**Product**
A 2U pull-out drawer for a 19-inch rack, which stores a keyboard and mouse and brings them out for typing.

**Who needs it and why**
Technicians in equipment rooms work at the rack a few times a week. They need a full-size keyboard there that takes no floor space and stays plugged in.

**Goals**
- Takes keyboards up to 460 × 145 × 35 mm and a mouse up to 130 × 70 × 40 mm.
- In use, the keyboard is square to the user, centred on the rack and wholly in front of it. Nobody has to lift it out or replug it.
- Opens by at least 400 mm, so that cabling at the rear of the drawer can be reached from the front.
- A 5 N knock anywhere on the keyboard doesn't shift it.

**Loads**
- 10 kg in the drawer, shut or fully open, with no lasting bend.
- 200 N sideways on the front of the open drawer, as when someone leans on it.

**Fits into**
- IEC 60297 / EIA-310 rack, 2U (88.9 mm). It is fixed to the front posts only, which are 450 mm apart.
- M6 cage nuts, 465.1 mm apart across and 44.45 mm apart in height.
- At most 550 mm behind the posts' front, cables apart, and 10 mm in front of the panel, for the cabinet door.
- Comes out to the front aisle with common hand tools.

**Constraints**
- Mass 10 kg at most, so that one person can fit it.
- Indoor cabinet; cooling air must still pass from front to back.
- All large metal parts bonded to the cabinet's earth.
- 3,000 a year.

**Maker**
A cabinet and enclosure firm with cutting, pressing, forming, welding, machining and finishing in house. It has regular suppliers of castings, mouldings, extrusions, hardware and standard mechanisms.

---

**A keyboard wider than the rack**

The keyboard is 460 mm long and the posts are 450 mm apart, so it can't go in the way it is used. This settles the layout.

| Option | Result |
|---|---|
| Keyboard fixed crosswise on the drawer | Won't pass the posts |
| Keyboard loose and lengthwise, lifted out to type | Must be lifted, and nothing holds it against a knock |
| Keyboard lengthwise in a tray that turns 90° once the drawer is out | Fits; needs a pivot, stops and a detent |

I take the turning tray. It is 465 × 150 mm outside and 462 × 147 mm inside. Stowed, it lies right of centre and ends 474 mm behind the panel's front, within the 550 mm. The mouse goes on the deck to its left.

The pivot is 105 mm right of the centre line, and the tray's middle is 105 mm behind the pivot. A quarter turn therefore centres the tray on the rack. Its rear edge is then 228 mm in front of the panel.

**Height inside 2U**

Measured from the housing's lower edge:

- deck surface 44 mm
- glides 2 mm, so the tray's underside is at 46 mm
- tray floor 1.5 mm, so the keyboard stands at 47.5 mm and reaches 82.5 mm
- underside of the housing's top 86.6 mm, outside 88.1 mm

That leaves 4.1 mm over the tallest keyboard and 6.6 mm over the tray. The tray's far corner is still up to 35 mm inside the housing as it starts to turn, so this gap matters there too.

**Slides that lock open**

A two-rail slide 450 mm long opens by about three quarters, or 340 mm, and misses the 400 mm. A three-rail slide opens by its full 450 mm. I buy a pair rated at 45 kg.

Leaning sideways on the open drawer tries to run one slide in and the other out. With free slides, the rails would have to resist this by bending sideways. I choose slides whose moving rails both latch when fully open. I size for 250 N: 250 × 454 / 426 = 266 N along each slide, against latches rated at 400 N. The latches also keep the turned tray from being pushed back into the posts.

The slides are 12.7 mm thick. Each gets a 13.1 mm gap, for two coats of paint and side float. The housing is 442 mm wide, or 448.6 mm over the screw tips, and passes the posts. The screw heads are 1.6 mm high, which leaves 0.6 mm to the middle rail.

**Hanging from two ears**

I rate the drawer at 10 kg. Shut is the harder case, because the whole mass hangs behind the posts. With the unit's own mass taken as 8.5 kg, centred about 0.225 m back, and the load at the tray's middle, that is 9.81 × (8.5 × 0.225 + 10 × 0.2415) = 42 N m. The lower rack screws pull and the upper part of the ears presses on the posts. With the drawer open, the housing partly balances it.

The ears are bent out of the housing's sides. In 1.5 mm sheet, I estimate 220 MPa in the right ear under wide washers, still to be tested. S235 yields at 235 MPa. In 1.2 mm sheet the stress would rise by (1.5 / 1.2)², to about 340 MPa. With all three parts in 2 mm sheet the unit would weigh more than the 10 kg allowed. A 2 mm housing alone would add about 1.1 kg and stay within it, with 220 × (1.5 / 2)² = 124 MPa in the ear. As drawn, all is 1.5 mm; the housing's thickness stays open.

**Turning, stopping and clicking**

A ball turntable 100 mm across is the obvious bearing. But 100 N on the tray's far end, 337 mm from the axis, would pull up its opposite rim with about 290 N. Four nylon glides instead carry the load straight to the deck, two of them 280 mm from the pivot. The pivot then holds down 100 × 57.5 / 280 = 21 N, or 100 × 59.5 / 68 = 88 N when the load is on the near end.

The pivot is an M4 stud with a 6 mm sleeve in a flanged plastic bush. The nut clamps the sleeve, not the bush, so turning doesn't loosen it.

Two rubber-covered posts stop the tray, 260 mm along it from the pivot. A 150 N push on the tray's far end puts 150 × 337.5 / 260 = 195 N on a post.

Two ball plungers, 59 mm from the pivot, click into countersunk seats in both positions. At about 20 N each, with friction of 0.15 on 45° flanks, they hold 2 × 20 × 1.35 × 0.059 = 3.2 N m. That is 9.5 N at the far end, before the glides' drag.

**Pulling it out, and the lead**

A bow handle needs some 30 mm for the fingers, and only 10 mm is allowed. The drawer's front, 4 mm ahead of the panel, gets a 122 × 20 mm finger cut-out instead.

The keyboard's lead leaves through a notch in the tray's back wall and is tied beside the pivot. In plan, the first tie on the deck is 99 mm away stowed and 91 mm turned, so one short free length serves both. From the drawer's rear flange, a 600 mm loop runs to the housing's left side. Those two ties are 576 mm apart with the drawer open.

**Sheet parts at 3,000 a year**

Large stamping dies aren't worth making at this volume. Punching, laser cutting and bending do the work.

| Piece | Material | Process | What it asks of the shape |
|---|---|---|---|
| Housing | S235, 1.5 mm | Turret punch, brake, powder coat | Reliefs where ears meet top; ears' backs masked |
| Drawer | DC01, 1.5 mm | Turret punch, brake, powder coat | Corner reliefs; width held for the slides |
| Keyboard tray | DC01, 1.5 mm | Laser, brake, ream and countersink, powder coat | Open corners; seats masked |
| Slides | Plated steel | Bought | Screw heads under 2 mm |
| Pivot sleeve, bush | Stainless steel, filled nylon | Bought | Standard 6 and 8 mm diameters |
| Plungers, studs, posts, screws | Steel | Bought | Tapped collars or clinch holes |
| Glides, thrust washer, buffers | Nylon, EPDM | Bought | 2 mm under the tray for glides and washer |

The punch suits the housing's 48 vent slots and forms the collars that give thin sheet enough thread. The laser suits the tray's sloping ends and few holes.

**Building it up**

1. Cut, bend and coat the three sheet parts. Press in studs and posts, then fit the buffers.
2. Screw the outer rails into the housing through windows in the middle rails, and the inner rails to the drawer.
3. Stick the glides under the tray, put sleeve and thrust washer on its stud, set it on the deck, and fit bush, retaining washer and nut from below.
4. With the tray half turned, screw each plunger in until it touches, then back a quarter turn.
5. Push the drawer into the slides and try stroke, latches and swivel.

**Check against the brief**

| Target | Verdict |
|---|---|
| Rack fit | Met: 482.6 × 88.1 mm; ear slots 465.1 and 44.45 mm apart; 448.6 mm between the posts |
| 550 mm behind, 10 mm in front | Met: 474 and 4 mm |
| Keyboard size | Met: 462 × 147 mm inside, 4.1 mm above |
| Mouse size | Met: 42.6 mm of height over the deck, on a strip 190 × 75 mm at the deck's front, between a stop post and the stowed tray, that the tray doesn't sweep |
| Square, centred, in front, no lifting | Met: 90° between stops, tray's middle on the centre line, rear edge 228 mm in front |
| Opens 400 mm | Met: 450 mm |
| 5 N knock | Not shown: 9.5 N worked at the far end, still to be tested; a smaller keyboard can still slide in the tray, which needs a non-slip mat |
| 10 kg load | Not shown: the ears' estimated 220 MPa is only 6% under yield. Thicken the housing or work the stress out closely, then test |
| 200 N sideways | To be tested; latches sized for 250 N, at which I estimate a local peak of 270 MPa in the ears, past yield; before the test, the housing must go to 2 mm or the peak at 200 N be worked out |
| 10 kg mass | Met: under 9 kg as drawn, under 10 kg with a 2 mm housing |
| Removal to the front | Met: earthing and keyboard leads off, then four rack screws |
| Cooling air | To be tested; front and rear open, top slotted |
| Earthing | Not met yet: a stud each on housing and drawer, the tray through the plungers' balls, but only in its two seats. Between them the balls run on paint, so the tray needs an earthing lead, not in the model yet |
| 3,000 a year | Met without large dies: 9,000 sheet parts, or 180 a week over 50 weeks |

Weak spots, the first and fourth still open:

- The ears need wide washers. Under plain 12 mm ones I estimate 260 MPa, just past yield at the washer's rim. Wide ones aren't among the unit's parts yet and must come with it, unless the housing is thickened.
- Closing takes both hands, one on each release lever.
- Pushed at its near end, 127 mm from the pivot, the tray needs 25 N or more to leave a detent.
- The mouse lies loose, with no rim round it, and must be cordless, because the tray sweeps the deck behind it. The buyer has yet to say whether cordless will do, and the deck needs a rim to keep the mouse out of the sweep.
- The installer fits the cable ties, and the loop's slack hangs behind the housing.

design.py (build123d, millimetres) builds the pieces and their assembly, and ends with product, the parts list, where each made piece names the folder of its shop programs. Its other words: bodies: what moves as one, the first standing still; joins: how the copies of a body hold; joints: a tree, each at 0 in the pose drawn; after: joints that move first; holds_by: the pair that keeps a setting, or hand, or load; stops: copies that meet at the end of a range; followers: pushed along until they touch; order: each copy with the way it comes from, and how far; show: about six seconds of the product at work; stands: false if it is held, hung or bolted down; mounted: what a wall, door or bench holds; carries: the load of its use; yearly: how many are made in a year; spec: the ratings, loads, sizes and flows of such a product; tools: tool points with their payload.

FILE: design.py
"""2U pull-out drawer for a 19-inch rack, with a keyboard tray that swivels a quarter turn."""
import math

from build123d import *


# Sheet steel
T = 1.5
BEND_R = 1.5  # inside
RELIEF = 3.9  # notch where two bends meet, from the outer faces
CORNER_GAP = 0.5  # between the flanges of a box corner
CORNER_R = 2  # corners that hands meet
M4, M4_CLEAR = 4, 4.5
COLLAR_H = 1.5  # drawn collars for the slides' screws: 3 of M4 thread, tightened to 1 N m
TIE_L, TIE_W, TIE_PITCH = 5, 2, 5  # pair of slots for a cable tie round the keyboard's lead

# Housing; the ears follow IEC 60297 / EIA-310, 19 inch, 2U
PANEL_W, PANEL_H = 482.6, 88.1
RACK_X, RACK_Z = 465.1, 44.45  # between the ear holes
EAR_SLOT_L, EAR_SLOT_W = 10, 7  # for M6 with wide steel washers: shut, with 10 kg, the right ear bears 220 MPa and the rear sinks 0.4
EAR_R = 3
BODY_W, BODY_D = 442, 450  # 448.6 over the screw tips, for the 450 between the posts
VENT_L, VENT_W = 40, 5
VENT_FIRST, VENT_PITCH, VENT_COUNT = 46, 13, 12  # each way from the middle
VENT_ROWS = (315, 386)
SPARE_D, SPARE_Y, SPARE_Z = 4, (104, 322), 21  # spare fixing holes
WALL_TIE = (435, 76)  # on the left side: the fixed end of the lead's 600 long service loop
WALL_EARTH = (300, 68)  # earth stud inside the left side, on bare metal

# Three-rail ball slide, bought with the housing's hole pattern. Right out, latches lock both moving rails until the lever is pressed:
# the drawer stands for typing, and 250 N sideways becomes a push and pull of 270 N along the slides. Stops, catch and latches
SLIDE_L, SLIDE_H, SLIDE_T = 450, 45, 1.2
SLIDE_GAP = 13.1  # the slide's 12.7, two coats and its side float; the inner rail is drawn to fill it
MIDDLE_H, INNER_H = 37.4, 29.8
OUTER_LIP, MIDDLE_WEB, MIDDLE_LIP, INNER_LIP = 10.9, 3.4, 11.3, 5.2  # from the housing's side
TURNED_IN, RAIL_END = 1.5, 3 - SLIDE_L  # the lips over the balls; where the moving rails end
BALL_D, BALL_OFF, CAGE_L = 3.5, 7.6, 200  # the rows of balls, how far they lie from the housing, and their length
TRACK_D = BALL_D + 0.1
WINDOW_D = 10
SLIDE_Z = 23
OUTER_Y = (36, 205, 380)  # screws into the housing
INNER_Y = (35, 225, 415)  # screws into the drawer
STROKE = SLIDE_L

# Drawer
DRAWER_W = BODY_W - 2 * T - 2 * SLIDE_GAP
DRAWER_D, DRAWER_H = 450, 39
DRAWER_FRONT, DECK_Z = -4, 44
GRIP_W, GRIP_H, GRIP_R = 122, 20, 17  # finger cut-out
DECK_EARTH = (-150, 436)  # earth stud on bare metal, beyond the tray's sweep
EARTH_STUD_L, EARTH_WASHER_H = 10, 0.8

# Keyboard tray: too long to pass between the posts, it is stowed lengthwise and stands out behind
TRAY_W, TRAY_L, TRAY_H = 150, 465, 34  # for keyboards to 460 x 145 x 35
TRAY_X, TRAY_FRONT = 115, 9
LIP_H, LIP_FLAT, WEDGE_FLAT = 10, 3, 35
NOTCH_W, NOTCH_H, NOTCH_R, NOTCH_PITCH = 40, 20, 15, 165  # three cable notches in the back wall

# Swivel
SWIVEL = 90
PIVOT_X = 105
TRAY_MIDDLE = (TRAY_X - PIVOT_X, PIVOT_X)  # from the pivot: centres the turned tray on the drawer
PIVOT = (PIVOT_X, TRAY_FRONT + TRAY_L / 2 - TRAY_MIDDLE[1])
PIVOT_STUD_L = 15
SLEEVE_D, SLEEVE_L = 6, 5  # journal, clamped to the tray by the stud's nut; it leaves the coated deck 0.25 of end play
BUSH_D, BUSH_L, BUSH_FLANGE_D, BUSH_FLANGE_H = 8, 4, 12, 1  # its flange lies under the deck and holds the tray down
PIVOT_HOLE = BUSH_D + 0.2  # with room for the coat
RETAINER_H = 1
GLIDE_D, GLIDE_H = 19, 2
GLIDES = [(TRAY_MIDDLE[0] + x, y) for y in (-68, 280) for x in (-45, 45)]  # from the pivot; they never leave the deck
POST_D, POST_L = 7.1, 12  # self-clinching standoff M5: the two stops
STOP_ARM = 260  # from the pivot along the tray: 150 N on the tray's end puts 195 N on a stop
BUFFER_BORE, BUFFER_D, BUFFER_H = 6.5, 10, POST_L - T  # rubber sleeve, stretched over the whole of a stop post

# Two greased ball plungers click into seats under the tray, stowed and turned: with the glides' drag 3.8 N m, or 11 N at its far end.
# Their balls also bond the tray to the drawer, on bare metal. Detent
DETENT = 42  # from the pivot, both ways
PLUNGER_D, PLUNGER_L, PLUNGER_BALL, PLUNGER_STROKE = 8, 16, 4.5, 1.5
PLUNGER_COLLAR_H = 2
NOSE_GAP = 0.3  # a plunger is screwed in until it meets the tray, and back a quarter turn
SEAT_D, SEAT_HOLE = 3.4, 2  # countersunk at 90 degrees

# The keyboard's lead is tied to the tray's back wall beside the pivot, and to the deck's right strip, clear of all that the tray sweeps:
# 100 of free lead does for both positions. It passes outside the stop post, and under the tray's tail. Lead's way
TRAY_TIE_Z = 16
LANE_X = TRAY_X + (TRAY_W + BUFFER_D) / 2
DECK_TIES = [(LANE_X, y) for y in (235, 360, 430)]
REAR_TIE = (150, -20)  # on the drawer's rear flange: the moving end of the service loop

TRAY_Z = DECK_Z + GLIDE_H
SLEEVE_END = TRAY_Z - SLEEVE_L
PLUNGERS = [(PIVOT[0] + s * DETENT, PIVOT[1] - s * DETENT) for s in (-1, 1)]
SEATS = [(x, y) for x in (-DETENT, DETENT) for y in (-DETENT, DETENT)]
NOSE_Z = TRAY_Z - NOSE_GAP
SEAT_DEPTH = SEAT_D / 2 - (math.sqrt(2) - 1) * PLUNGER_BALL / 2  # how far a ball enters
BALL_IN = PLUNGER_STROKE - NOSE_GAP - SEAT_DEPTH  # how far its spring is still squeezed there
STOPS = [(LANE_X, PIVOT[1] + STOP_ARM),  # the back wall meets it, stowed
         (PIVOT_X - STOP_ARM, PIVOT[1] + TRAY_MIDDLE[0] - (TRAY_W + BUFFER_D) / 2)]  # the lip meets it, turned
VENTS = [(s * (VENT_FIRST + i * VENT_PITCH), y) for y in VENT_ROWS for s in (-1, 1) for i in range(VENT_COUNT)]
ON_BASE = (Align.CENTER, Align.CENTER, Align.MIN)


def pan(width, length, height):
    """A floor with four flanges bent up; the end flanges cover the side flanges."""
    with BuildPart() as part:
        Box(width, length, height, align=ON_BASE)
        fillet(part.edges().group_by(Axis.Z)[0], BEND_R + T)
        offset(amount=-T, openings=part.faces().sort_by(Axis.Z)[-1])
        with GridLocations(width - RELIEF, length - RELIEF, 2, 2):
            Box(RELIEF, RELIEF, RELIEF, align=ON_BASE, mode=Mode.SUBTRACT)
        with GridLocations(width - T, length - 2 * T - CORNER_GAP, 2, 2):
            Box(T, CORNER_GAP, height, align=ON_BASE, mode=Mode.SUBTRACT)
    return part.part


def sheet_corners(part):
    """The short edges across the sheet's thickness."""
    return part.edges().filter_by(lambda edge: abs(edge.length - T) < 0.001)


def tie_slots():
    """The lead runs between them, along x."""
    with BuildSketch() as slots:
        with GridLocations(0, TIE_PITCH, 1, 2):
            SlotOverall(TIE_L, TIE_W)
    return slots.sketch


def make_housing():
    inside = BODY_W / 2 - T
    side = Plane.YZ.offset(BODY_W / 2)
    with BuildPart() as housing:
        with BuildSketch(Plane.XZ):  # half of the top, and the right side
            with BuildLine():
                FilletPolyline((0, PANEL_H), (BODY_W / 2, PANEL_H), (BODY_W / 2, 0), radius=BEND_R + T)
                FilletPolyline((0, PANEL_H - T), (inside, PANEL_H - T), (inside, 0), radius=BEND_R)
                Line((0, PANEL_H), (0, PANEL_H - T))
                Line((inside, 0), (BODY_W / 2, 0))
            make_face()
        extrude(amount=BODY_D, dir=(0, 1, 0))
        with Locations((inside, 0, 0)):  # the side's front edge turns out into the ear
            Box(T, BEND_R + T, PANEL_H, align=Align.MIN, mode=Mode.SUBTRACT)
        with BuildSketch():
            with BuildLine():
                FilletPolyline((inside, RELIEF), (inside, 0), (PANEL_W / 2, 0), radius=BEND_R + T)
                FilletPolyline((BODY_W / 2, RELIEF), (BODY_W / 2, T), (PANEL_W / 2, T), radius=BEND_R)
                Line((inside, RELIEF), (BODY_W / 2, RELIEF))
                Line((PANEL_W / 2, 0), (PANEL_W / 2, T))
            make_face()
        extrude(amount=PANEL_H, dir=(0, 0, 1))
        with Locations((BODY_W / 2 - RELIEF, 0, PANEL_H - RELIEF)):
            Box(2 * RELIEF - T, RELIEF, RELIEF, align=Align.MIN, mode=Mode.SUBTRACT)
        fillet(housing.edges().filter_by(Axis.Y).group_by(Axis.X)[-1], EAR_R)
        fillet(sheet_corners(housing).group_by(Axis.Y)[-1].sort_by(Axis.Z)[0], EAR_R)
        with BuildSketch(Plane.XZ):
            with Locations((RACK_X / 2, PANEL_H / 2)), GridLocations(0, RACK_Z, 1, 2):
                SlotOverall(EAR_SLOT_L, EAR_SLOT_W)
        extrude(amount=-T, mode=Mode.SUBTRACT)
        with Locations(side), Locations(*[(y, SLIDE_Z) for y in OUTER_Y]):
            Cylinder((M4 + T) / 2, COLLAR_H, align=ON_BASE)
            Hole(M4 / 2, 2 * T)
        with Locations(side), Locations(*[(y, SPARE_Z) for y in SPARE_Y]):
            Hole(SPARE_D / 2, T)
        mirror(about=Plane.YZ)
        with BuildSketch(Plane.XY.offset(PANEL_H)):
            with Locations(*VENTS):
                SlotOverall(VENT_L, VENT_W, rotation=90)
        extrude(amount=-T, mode=Mode.SUBTRACT)
        with BuildSketch(Plane.YZ.offset(-inside)):
            with Locations(WALL_TIE):
                add(tie_slots())
            with Locations(WALL_EARTH):
                Circle(M4 / 2)
        extrude(amount=-T, mode=Mode.SUBTRACT)
    return housing.part


def make_drawer():
    """The origin lies on the deck, in the plane of the ears."""
    with BuildPart() as drawer:
        with Locations((0, DRAWER_FRONT + DRAWER_D / 2)):
            add(pan(DRAWER_W, DRAWER_D, DRAWER_H), rotation=(0, 180, 0))
        with BuildSketch(Plane.XZ.offset(-DRAWER_FRONT)):
            with Locations((0, -DRAWER_H)):
                RectangleRounded(GRIP_W, 2 * GRIP_H, GRIP_R)
        extrude(amount=-T, mode=Mode.SUBTRACT)
        fillet(sheet_corners(drawer).group_by(Axis.Z)[0], CORNER_R)
        with Locations(*[Plane.YZ.offset(s * (DRAWER_W / 2 - T - COLLAR_H / 2)) for s in (-1, 1)]):
            with Locations(*[(y, SLIDE_Z - DECK_Z) for y in INNER_Y]):
                Cylinder((M4 + T) / 2, COLLAR_H)
                Hole(M4 / 2, 2 * T)
        with Locations(*[(x, y, -T - PLUNGER_COLLAR_H) for x, y in PLUNGERS]):
            Cylinder((PLUNGER_D + T) / 2, PLUNGER_COLLAR_H, align=ON_BASE)
            Hole(PLUNGER_D / 2)
        with BuildSketch():
            with Locations(*DECK_TIES):
                add(tie_slots(), rotation=90)
        with BuildSketch(Plane.XZ.offset(T - DRAWER_FRONT - DRAWER_D)):
            with Locations(REAR_TIE):
                add(tie_slots())
        extrude(amount=-T, mode=Mode.SUBTRACT)
        with Locations(DECK_EARTH):
            Hole(M4 / 2)
        with Locations(PIVOT):
            Hole(PIVOT_HOLE / 2)
        with Locations(*STOPS):
            Hole(POST_D / 2)
    return drawer.part


def make_tray():
    """The origin lies on the pivot, under the floor."""
    lip, wall = TRAY_MIDDLE[0] - TRAY_W / 2, TRAY_MIDDLE[0] + TRAY_W / 2
    with BuildPart() as tray:
        with Locations(TRAY_MIDDLE):
            add(pan(TRAY_W, TRAY_L, TRAY_H))
        with BuildSketch(Plane.XZ):  # the ends fall from the back wall to the low lip
            Polygon((lip, LIP_H), (lip + LIP_FLAT, LIP_H), (wall - WEDGE_FLAT, TRAY_H), (lip, TRAY_H), align=None)
        extrude(amount=TRAY_L, both=True, mode=Mode.SUBTRACT)
        with BuildSketch(Plane.YZ.offset(wall)):
            with Locations((TRAY_MIDDLE[1], TRAY_H)), GridLocations(NOTCH_PITCH, 0, 3, 1):
                RectangleRounded(NOTCH_W, 2 * NOTCH_H, NOTCH_R)
        extrude(amount=-T, mode=Mode.SUBTRACT)
        for height in (LIP_H, TRAY_H):
            fillet(sheet_corners(tray).filter_by_position(Axis.Z, height - T, height + T), CORNER_R)
        with BuildSketch(Plane.YZ.offset(wall)):
            with Locations((0, TRAY_TIE_Z)):
                add(tie_slots(), rotation=90)
        extrude(amount=-T, mode=Mode.SUBTRACT)
        with Locations(*[Location(at, (180, 0, 0)) for at in SEATS]):
            CounterSinkHole(SEAT_HOLE / 2, SEAT_D / 2, T, counter_sink_angle=90)
        Hole(M4 / 2)
    return tray.part


def rail(height, web, lip, turned, back):
    """A slide's channel: its length runs to -x, its height along y, and z points to the drawer."""
    low, deep = min(web, lip), abs(lip - web)
    with BuildPart() as part:
        with BuildSketch(Plane.YZ.offset(back)):
            with Locations((0, low + deep / 2)):
                Rectangle(height, deep)
                Rectangle(height - 2 * SLIDE_T, deep - 2 * SLIDE_T, mode=Mode.SUBTRACT)
            with Locations((0, lip)):
                Rectangle(height - 2 * SLIDE_T - 2 * turned, deep, mode=Mode.SUBTRACT)
        extrude(amount=-back)
        fillet(part.edges().filter_by(Axis.X).group_by(Axis.Z)[0 if web < lip else -1], SLIDE_T)
    return part.part


def ball_rows(x, outer_h, inner_h):
    return [Location((x, s * (outer_h + inner_h - 2 * SLIDE_T) / 4, BALL_OFF), (0, 90, 0)) for s in (-1, 1)]


def make_outer_rail():
    with BuildPart() as part:
        add(rail(SLIDE_H, 0, OUTER_LIP, TURNED_IN, -SLIDE_L))
        with Locations(*ball_rows(-SLIDE_L / 2, SLIDE_H, MIDDLE_H)):
            Cylinder(TRACK_D / 2, SLIDE_L, mode=Mode.SUBTRACT)
        with Locations((-SLIDE_L + SLIDE_T / 2, 0)):  # the stop at the back
            Box(SLIDE_T, SLIDE_H / 3, OUTER_LIP - SLIDE_T, align=ON_BASE)
        with Locations(*[(-y, 0) for y in OUTER_Y]):
            Hole(M4_CLEAR / 2)
    return part.part


def make_middle_rail():
    with BuildPart() as part:
        add(rail(MIDDLE_H, MIDDLE_WEB, MIDDLE_LIP, TURNED_IN, RAIL_END))
        with Locations(*[(-y, 0) for y in OUTER_Y]):  # windows for the housing's screws
            Hole(WINDOW_D / 2)
        with Locations(*ball_rows(-0.75 * SLIDE_L, SLIDE_H, MIDDLE_H), *ball_rows(-0.25 * SLIDE_L, MIDDLE_H, INNER_H)):
            Cylinder(BALL_D / 2, CAGE_L)
    return part.part


def make_inner_rail():
    with BuildPart() as part:
        add(rail(INNER_H, SLIDE_GAP, INNER_LIP, 0, RAIL_END))
        with Locations(*ball_rows(-SLIDE_L / 2, MIDDLE_H, INNER_H)):
            Cylinder(TRACK_D / 2, SLIDE_L, mode=Mode.SUBTRACT)
        with Locations((-SLIDE_T / 2, 0, INNER_LIP)):  # the tab that closes its front
            Box(SLIDE_T, INNER_H * 2 / 3, SLIDE_GAP - INNER_LIP, align=ON_BASE)
        with Locations(*[(-y, 0) for y in INNER_Y]):
            Hole(M4_CLEAR / 2)
    return part.part


def make_button_screw(d, length, head_d, head_h, key):
    """A domed head with a hexagon socket."""
    with BuildPart() as screw:
        with BuildSketch(Plane.XZ):
            with BuildLine():
                Polyline((0.7 * key, head_h), (0, head_h), (0, -length), (0.4 * d, -length), (d / 2, 0.1 * d - length),
                         (d / 2, 0), (head_d / 2, 0), (head_d / 2, 0.15 * head_h))
                RadiusArc((0.7 * key, head_h), (head_d / 2, 0.15 * head_h), head_d / 2)
            make_face()
        revolve(axis=Axis.Z)
        with BuildSketch(Plane.XY.offset(head_h)):
            RegularPolygon(key / 2, 6, major_radius=False)
        extrude(amount=-0.6 * head_h, mode=Mode.SUBTRACT)
    return screw.part


def make_ring(bore, outside, height):
    with BuildPart() as ring:
        Cylinder(outside / 2, height, align=ON_BASE)
        Hole(bore / 2)
    return ring.part


def make_flange_nut():
    """M4; without the teeth under its flange."""
    flats, height, flange_d, flange_h = 7, 4.6, 10, 0.8
    with BuildPart() as nut:
        with BuildSketch():
            RegularPolygon(flats / 2, 6, major_radius=False)
        extrude(amount=height)
        Cylinder(flange_d / 2, flange_h, align=ON_BASE)
        Hole(M4 / 2)
    return nut.part


def make_stud(length):
    """Self-clinching, M4; without its flush head."""
    with BuildPart() as stud:
        Cylinder(M4 / 2, length, align=ON_BASE)
        chamfer(stud.edges().sort_by(Axis.Z)[-1], 0.45)
    return stud.part


def make_bush():
    """The origin lies on the flange's seat."""
    with BuildPart() as bush:
        with Locations((0, 0, BUSH_FLANGE_H - BUSH_L)):
            Cylinder(BUSH_D / 2, BUSH_L, align=ON_BASE)
        chamfer(bush.edges().sort_by(Axis.Z)[0], 0.5, 0.3, reference=bush.faces().filter_by(GeomType.CYLINDER)[0])
        Cylinder(BUSH_FLANGE_D / 2, BUSH_FLANGE_H, align=ON_BASE)
        Hole(SLEEVE_D / 2)
        bore, rim = bush.edges().group_by(Axis.Z)[-1].sort_by(SortBy.RADIUS)
        chamfer(bore, 0.3)
        fillet(rim, 0.2)
    return bush.part


def make_plunger():
    """The origin lies on its nose, whose rolled lip keeps the ball."""
    lip_h, mouth_d, slot_w, slot_h = 0.27, 4.44, 1.2, 1.5
    with BuildPart() as plunger:
        with Locations((0, 0, -PLUNGER_L)):
            Cylinder(PLUNGER_D / 2, PLUNGER_L, align=ON_BASE)
            chamfer(plunger.edges().filter_by(GeomType.CIRCLE), 0.08 * PLUNGER_D)
            Box(PLUNGER_D, slot_w, slot_h, align=ON_BASE, mode=Mode.SUBTRACT)
        Hole(mouth_d / 2, lip_h)
        with Locations((0, 0, -lip_h - 0.3 * PLUNGER_L)):  # room for the spring
            Cylinder(PLUNGER_BALL / 2 + 0.05, 0.6 * PLUNGER_L, mode=Mode.SUBTRACT)
    return plunger.part


def make_ball():
    """Right out, from the plunger's nose."""
    with BuildPart() as ball:
        with Locations((0, 0, PLUNGER_STROKE - PLUNGER_BALL / 2)):
            Sphere(PLUNGER_BALL / 2)
    return ball.part


def make_glide():
    with BuildPart() as glide:
        Cylinder(GLIDE_D / 2, GLIDE_H, align=ON_BASE)
        fillet(glide.edges().sort_by(Axis.Z)[0], 1)
    return glide.part


if __name__ == "__main__":
    slides = [Plane((s * (BODY_W / 2 - T), 0, SLIDE_Z), x_dir=(0, -1, 0), z_dir=(-s, 0, 0)).location for s in (-1, 1)]
    pivot, over = Pos(*PIVOT), Rot(180, 0, 0)
    outer, middle, inner = make_outer_rail(), make_middle_rail(), make_inner_rail()
    earths = [Plane.YZ.offset(-BODY_W / 2).location * Pos(*WALL_EARTH), Pos(*DECK_EARTH, DECK_Z - T)]
    screw = make_button_screw(d=M4, length=6, head_d=8, head_h=1.6, key=2.5)  # low enough for the middle rail to pass
    post = make_ring(bore=5, outside=POST_D, height=POST_L)  # without its clinched head
    thrust = make_ring(bore=8.4, outside=24, height=GLIDE_H)
    sleeve = make_ring(bore=4.3, outside=SLEEVE_D, height=SLEEVE_L)
    retainer = make_ring(bore=4.3, outside=12, height=RETAINER_H)
    earth_washer = make_ring(bore=4.3, outside=9, height=EARTH_WASHER_H)
    buffer = make_ring(bore=BUFFER_BORE, outside=BUFFER_D, height=BUFFER_H)
    nut, glide, plunger, ball, earth_stud = make_flange_nut(), make_glide(), make_plunger(), make_ball(), make_stud(EARTH_STUD_L)
    assembly = Compound(children=[
        Location() * make_housing(),  # Housing-1
        Pos(0, 0, DECK_Z) * make_drawer(),  # Drawer-1
        pivot * Pos(0, 0, TRAY_Z) * make_tray(),  # Keyboard tray-1
        *[slide * outer for slide in slides],  # Outer rail
        *[slide * middle for slide in slides],  # Middle rail
        *[slide * inner for slide in slides],  # Inner rail
        *[slide * Pos(-y, 0, SLIDE_T) * screw for slide in slides for y in OUTER_Y],  # Housing screw
        *[slide * Pos(-y, 0, SLIDE_GAP - SLIDE_T) * over * screw for slide in slides for y in INNER_Y],  # Drawer screw
        *[Pos(*at, DECK_Z - T) * post for at in STOPS],  # Post
        *[Pos(*at, DECK_Z) * buffer for at in STOPS],  # Stop buffer
        *[pivot * Pos(x, y, DECK_Z) * glide for x, y in GLIDES],  # Glide
        *[Pos(*at, NOSE_Z) * plunger for at in PLUNGERS],  # Plunger
        *[Pos(*at, NOSE_Z - BALL_IN) * ball for at in PLUNGERS],  # Plunger ball
        *[earth * earth_stud for earth in earths],  # Earth stud
        *[earth * Pos(0, 0, T) * earth_washer for earth in earths],  # Earth washer
        *[earth * Pos(0, 0, T + EARTH_WASHER_H) * nut for earth in earths],  # Flange nut
        pivot * Pos(0, 0, TRAY_Z + T) * over * make_stud(PIVOT_STUD_L),  # Pivot stud-1
        pivot * Pos(0, 0, SLEEVE_END) * sleeve,  # Pivot sleeve-1
        pivot * Pos(0, 0, DECK_Z) * thrust,  # Thrust washer-1
        pivot * Pos(0, 0, DECK_Z - T) * over * make_bush(),  # Pivot bush-1
        pivot * Pos(0, 0, SLEEVE_END) * over * retainer,  # Retaining washer-1
        pivot * Pos(0, 0, SLEEVE_END - RETAINER_H) * over * nut,  # Flange nut-3
    ])


def copies(name, first, last):
    return [f"{name}-{i}" for i in range(first, last + 1)]


BLACK = "#222224 paint"  # powder coat
SLIDE = {"bought": "ball-bearing drawer slide 45 x 450, full extension, 45 kg, hold-in catch, lock-out 400 N with release lever, black",
         "material": "zinc steel", "finish": "blackened steel"}
SCREW = {"bought": "low-head socket screw M4 x 6, head 8 x 1.6, with thread-locking patch", "material": "steel", "finish": "blackened steel",
         "grams": 1, "threads": [{"male": True, "d": M4, "pitch": 0.7, "from": [0, 0, 0], "to": [0, 0, -6]}]}
PLUNGER = "ball plunger M8 x 16, slot, steel, 15 to 30 N"  # set with thread lock
UP, DOWN, FRONT = [0, 0, 1], [0, 0, -1], [0, -1, 0]
LEFT, RIGHT = [-1, 0, 0], [1, 0, 0]
HALF_STROKE = {"type": "slide", "at": [0, 0, SLIDE_Z], "axis": FRONT, "range": [0, STROKE / 2]}
OUT = dict.fromkeys(("left rail", "right rail", "pull"), STROKE / 2)

CLICK = {"type": "slide", "on": "drawer", "axis": DOWN, "range": [-BALL_IN, PLUNGER_STROKE - BALL_IN]}

product = {
    "name": "2U rack drawer with swivelling keyboard tray",
    "yearly": 3000,
    "pieces": {
        "Housing": {"folder": "housing", "material": "mild steel S235", "finish": BLACK},
        "Drawer": {"folder": "drawer", "material": "steel DC01", "finish": BLACK},
        "Keyboard tray": {"folder": "keyboard_tray", "material": "steel DC01", "finish": BLACK},
        "Outer rail": {**SLIDE, "grams": 241},
        "Middle rail": {**SLIDE, "grams": 228},
        "Inner rail": {**SLIDE, "grams": 183},
        "Housing screw": SCREW,
        "Drawer screw": SCREW,
        "Flange nut": {"bought": "serrated flange nut M4, class 8, zinc plated", "material": "steel, class 8", "finish": "zinc steel", "grams": 1.5,
                       "threads": [{"male": False, "d": M4, "pitch": 0.7, "from": [0, 0, 0], "to": [0, 0, 4.6]}]},
        "Post": {"bought": "STANDOFF M5x12"},
        "Stop buffer": {"bought": "rubber sleeve 6.5 x 10 x 10.5", "material": "rubber EPDM", "finish": "black rubber", "grams": 0.6},
        "Glide": {"bought": "self-adhesive nylon glide 19 x 2", "material": "PA6", "finish": "black plastic", "grams": 0.6},
        "Thrust washer": {"bought": "plastic washer M8, 8.4 x 24 x 2, wide, nylon", "material": "pa66", "finish": "black plastic", "grams": 0.9},
        "Pivot stud": {"bought": "STUD M4x15"},
        "Pivot sleeve": {"bought": "round spacer M4 x 5, bore 4.3, outside 6 h9, stainless", "material": "stainless steel 303",
                         "finish": "stainless steel", "grams": 0.5},
        "Pivot bush": {"bought": "flanged plain bush 6 x 8 x 4, flange 12, plastic", "material": "filled pa6 with solid lubricant",
                       "finish": "dark grey plastic", "grams": 0.2},
        "Retaining washer": {"bought": "large or penny washer ISO7093 M4, 12 x 1, zinc steel", "material": "mild steel", "finish": "zinc steel",
                             "grams": 0.8},
        "Plunger": {"bought": PLUNGER, "material": "mild steel", "finish": "blackened steel", "grams": 4.8,
                    "threads": [{"male": True, "d": PLUNGER_D, "pitch": 1.25, "from": [0, 0, -PLUNGER_L], "to": [0, 0, 0]}]},
        "Plunger ball": {"bought": PLUNGER, "material": "hardened steel", "finish": "hardened steel", "grams": 0.4},
        "Earth stud": {"bought": "STUD M4x10"},  # for the cabinet's earthing leads
        "Earth washer": {"bought": "ISO7089 M4"},
    },
    "bodies": {
        "housing": ["Housing-1", *copies("Outer rail", 1, 2), *copies("Housing screw", 1, 6), "Earth stud-1", "Earth washer-1", "Flange nut-1"],
        "left middle rail": ["Middle rail-1"],
        "right middle rail": ["Middle rail-2"],
        "drawer": ["Drawer-1", *copies("Inner rail", 1, 2), *copies("Drawer screw", 1, 6), *copies("Post", 1, 2), *copies("Stop buffer", 1, 2),
                   *copies("Plunger", 1, 2), "Pivot bush-1", "Earth stud-2", "Earth washer-2", "Flange nut-2"],
        "tray": ["Keyboard tray-1", *copies("Glide", 1, 4), "Pivot stud-1", "Pivot sleeve-1", "Thrust washer-1", "Retaining washer-1", "Flange nut-3"],
        "rear ball": ["Plunger ball-1"],
        "front ball": ["Plunger ball-2"],
    },
    "joins": [
        # Posts and studs are clinched in spots that the coat leaves bare: head and undercut lock them, with no interference
        ["Post-1", "Drawer-1", "press"], ["Post-2", "Drawer-1", "press"], ["Pivot stud-1", "Keyboard tray-1", "press"],
        ["Earth stud-1", "Housing-1", "press"], ["Earth stud-2", "Drawer-1", "press"],
        ["Stop buffer-1", "Post-1", "press"], ["Stop buffer-2", "Post-2", "press"],
        *[[glide, "Keyboard tray-1", "glue"] for glide in copies("Glide", 1, 4)],
    ],
    "joints": [
        # The drawer rides on both middle rails and draws them out; with the release levers pressed it comes right off
        {"name": "left rail", "on": "housing", "moves": "left middle rail", **HALF_STROKE, "holds_by": ["Middle rail-1", "Outer rail-1"]},
        {"name": "right rail", "on": "housing", "moves": "right middle rail", **HALF_STROKE, "holds_by": ["Middle rail-2", "Outer rail-2"]},
        {"name": "pull", "on": "left middle rail", "moves": "drawer", **HALF_STROKE, "holds_by": ["Inner rail-1", "Middle rail-1"]},
        {"name": "swivel", "type": "hinge", "on": "drawer", "moves": "tray", "at": [*PIVOT, DECK_Z], "axis": UP, "range": [0, SWIVEL],
         "after": OUT, "holds_by": ["Plunger ball-1", "Keyboard tray-1"]},
        {"name": "rear click", "moves": "rear ball", "at": [*PLUNGERS[0], NOSE_Z], **CLICK},
        {"name": "front click", "moves": "front ball", "at": [*PLUNGERS[1], NOSE_Z], **CLICK},
    ],
    "followers": [{"joint": "rear click", "between": ["Plunger ball-1", "Keyboard tray-1"], "toward": -1},
                  {"joint": "front click", "between": ["Plunger ball-2", "Keyboard tray-1"], "toward": -1}],
    "stops": [{"joint": "swivel", "at": 0, "between": ["Keyboard tray-1", "Stop buffer-1"]},
              {"joint": "swivel", "at": SWIVEL, "between": ["Keyboard tray-1", "Stop buffer-2"]}],
    "order": [
        {"put": ["Housing-1"]},
        {"put": ["Earth stud-1"], "from": LEFT, "travel": 20},
        *[{"put": [copy], "from": RIGHT, "travel": 20} for copy in ("Earth washer-1", "Flange nut-1")],
        {"put": ["Outer rail-1", "Middle rail-1"], "from": RIGHT, "travel": 30},
        {"put": copies("Housing screw", 1, 3), "from": RIGHT, "travel": 30},
        {"put": ["Outer rail-2", "Middle rail-2"], "from": LEFT, "travel": 30},
        {"put": copies("Housing screw", 4, 6), "from": LEFT, "travel": 30},
        {"group": "tray", "steps": [
            {"put": ["Keyboard tray-1"]},
            {"put": ["Pivot stud-1"], "from": UP, "travel": 50},
            {"put": [*copies("Glide", 1, 4), "Pivot sleeve-1", "Thrust washer-1"], "from": DOWN, "travel": 20}]},
        {"group": "drawer", "steps": [
            {"put": ["Drawer-1"]},
            {"put": [*copies("Post", 1, 2), "Earth stud-2"], "from": DOWN, "travel": 55},
            {"put": ["Inner rail-1"], "from": LEFT, "travel": 30},
            {"put": copies("Drawer screw", 1, 3), "from": LEFT, "travel": 30},
            {"put": ["Inner rail-2"], "from": RIGHT, "travel": 30},
            {"put": copies("Drawer screw", 4, 6), "from": RIGHT, "travel": 30},
            {"put": [*copies("Stop buffer", 1, 2), "Earth washer-2"], "from": UP, "travel": 20},
            {"put": ["Flange nut-2"], "from": UP, "travel": 20},
            {"put": ["@tray"], "from": UP, "travel": 30},
            *[{"put": [copy], "from": DOWN, "travel": 45} for copy in ("Pivot bush-1", "Retaining washer-1", "Flange nut-3")],
            *[{"put": [f"Plunger-{i}", f"Plunger ball-{i}"], "from": DOWN, "travel": 45} for i in (1, 2)]]},
        {"put": ["@drawer"], "from": FRONT, "travel": 500},
    ],
    "show": [
        {"move": OUT, "seconds": 1.6},
        {"move": {"swivel": SWIVEL}, "seconds": 1.6},
        {"move": {"swivel": 0}, "seconds": 1.4},
        {"move": dict.fromkeys(OUT, 0), "seconds": 1.4},
    ],
    "carries": [{"on": ["Keyboard tray-1"], "newtons": 100}],
    "stands": False,
    "mounted": ["Housing-1"],
    "spec": {
        "size": [PANEL_W, None, PANEL_H], "grams": 8210, "rated_kg": 10,
        "loads": [{"on": "Drawer-1", "newtons": 250, "way": RIGHT, "at": [0, DRAWER_FRONT, SLIDE_Z]}],
        "mates": [["Housing-1", "rack 19 2U"]],
        "swap": {"pull": FRONT, "grip": "Housing-1", "tools": True},  # four M6 rack screws in cage nuts, which stay with the rack
    },
}
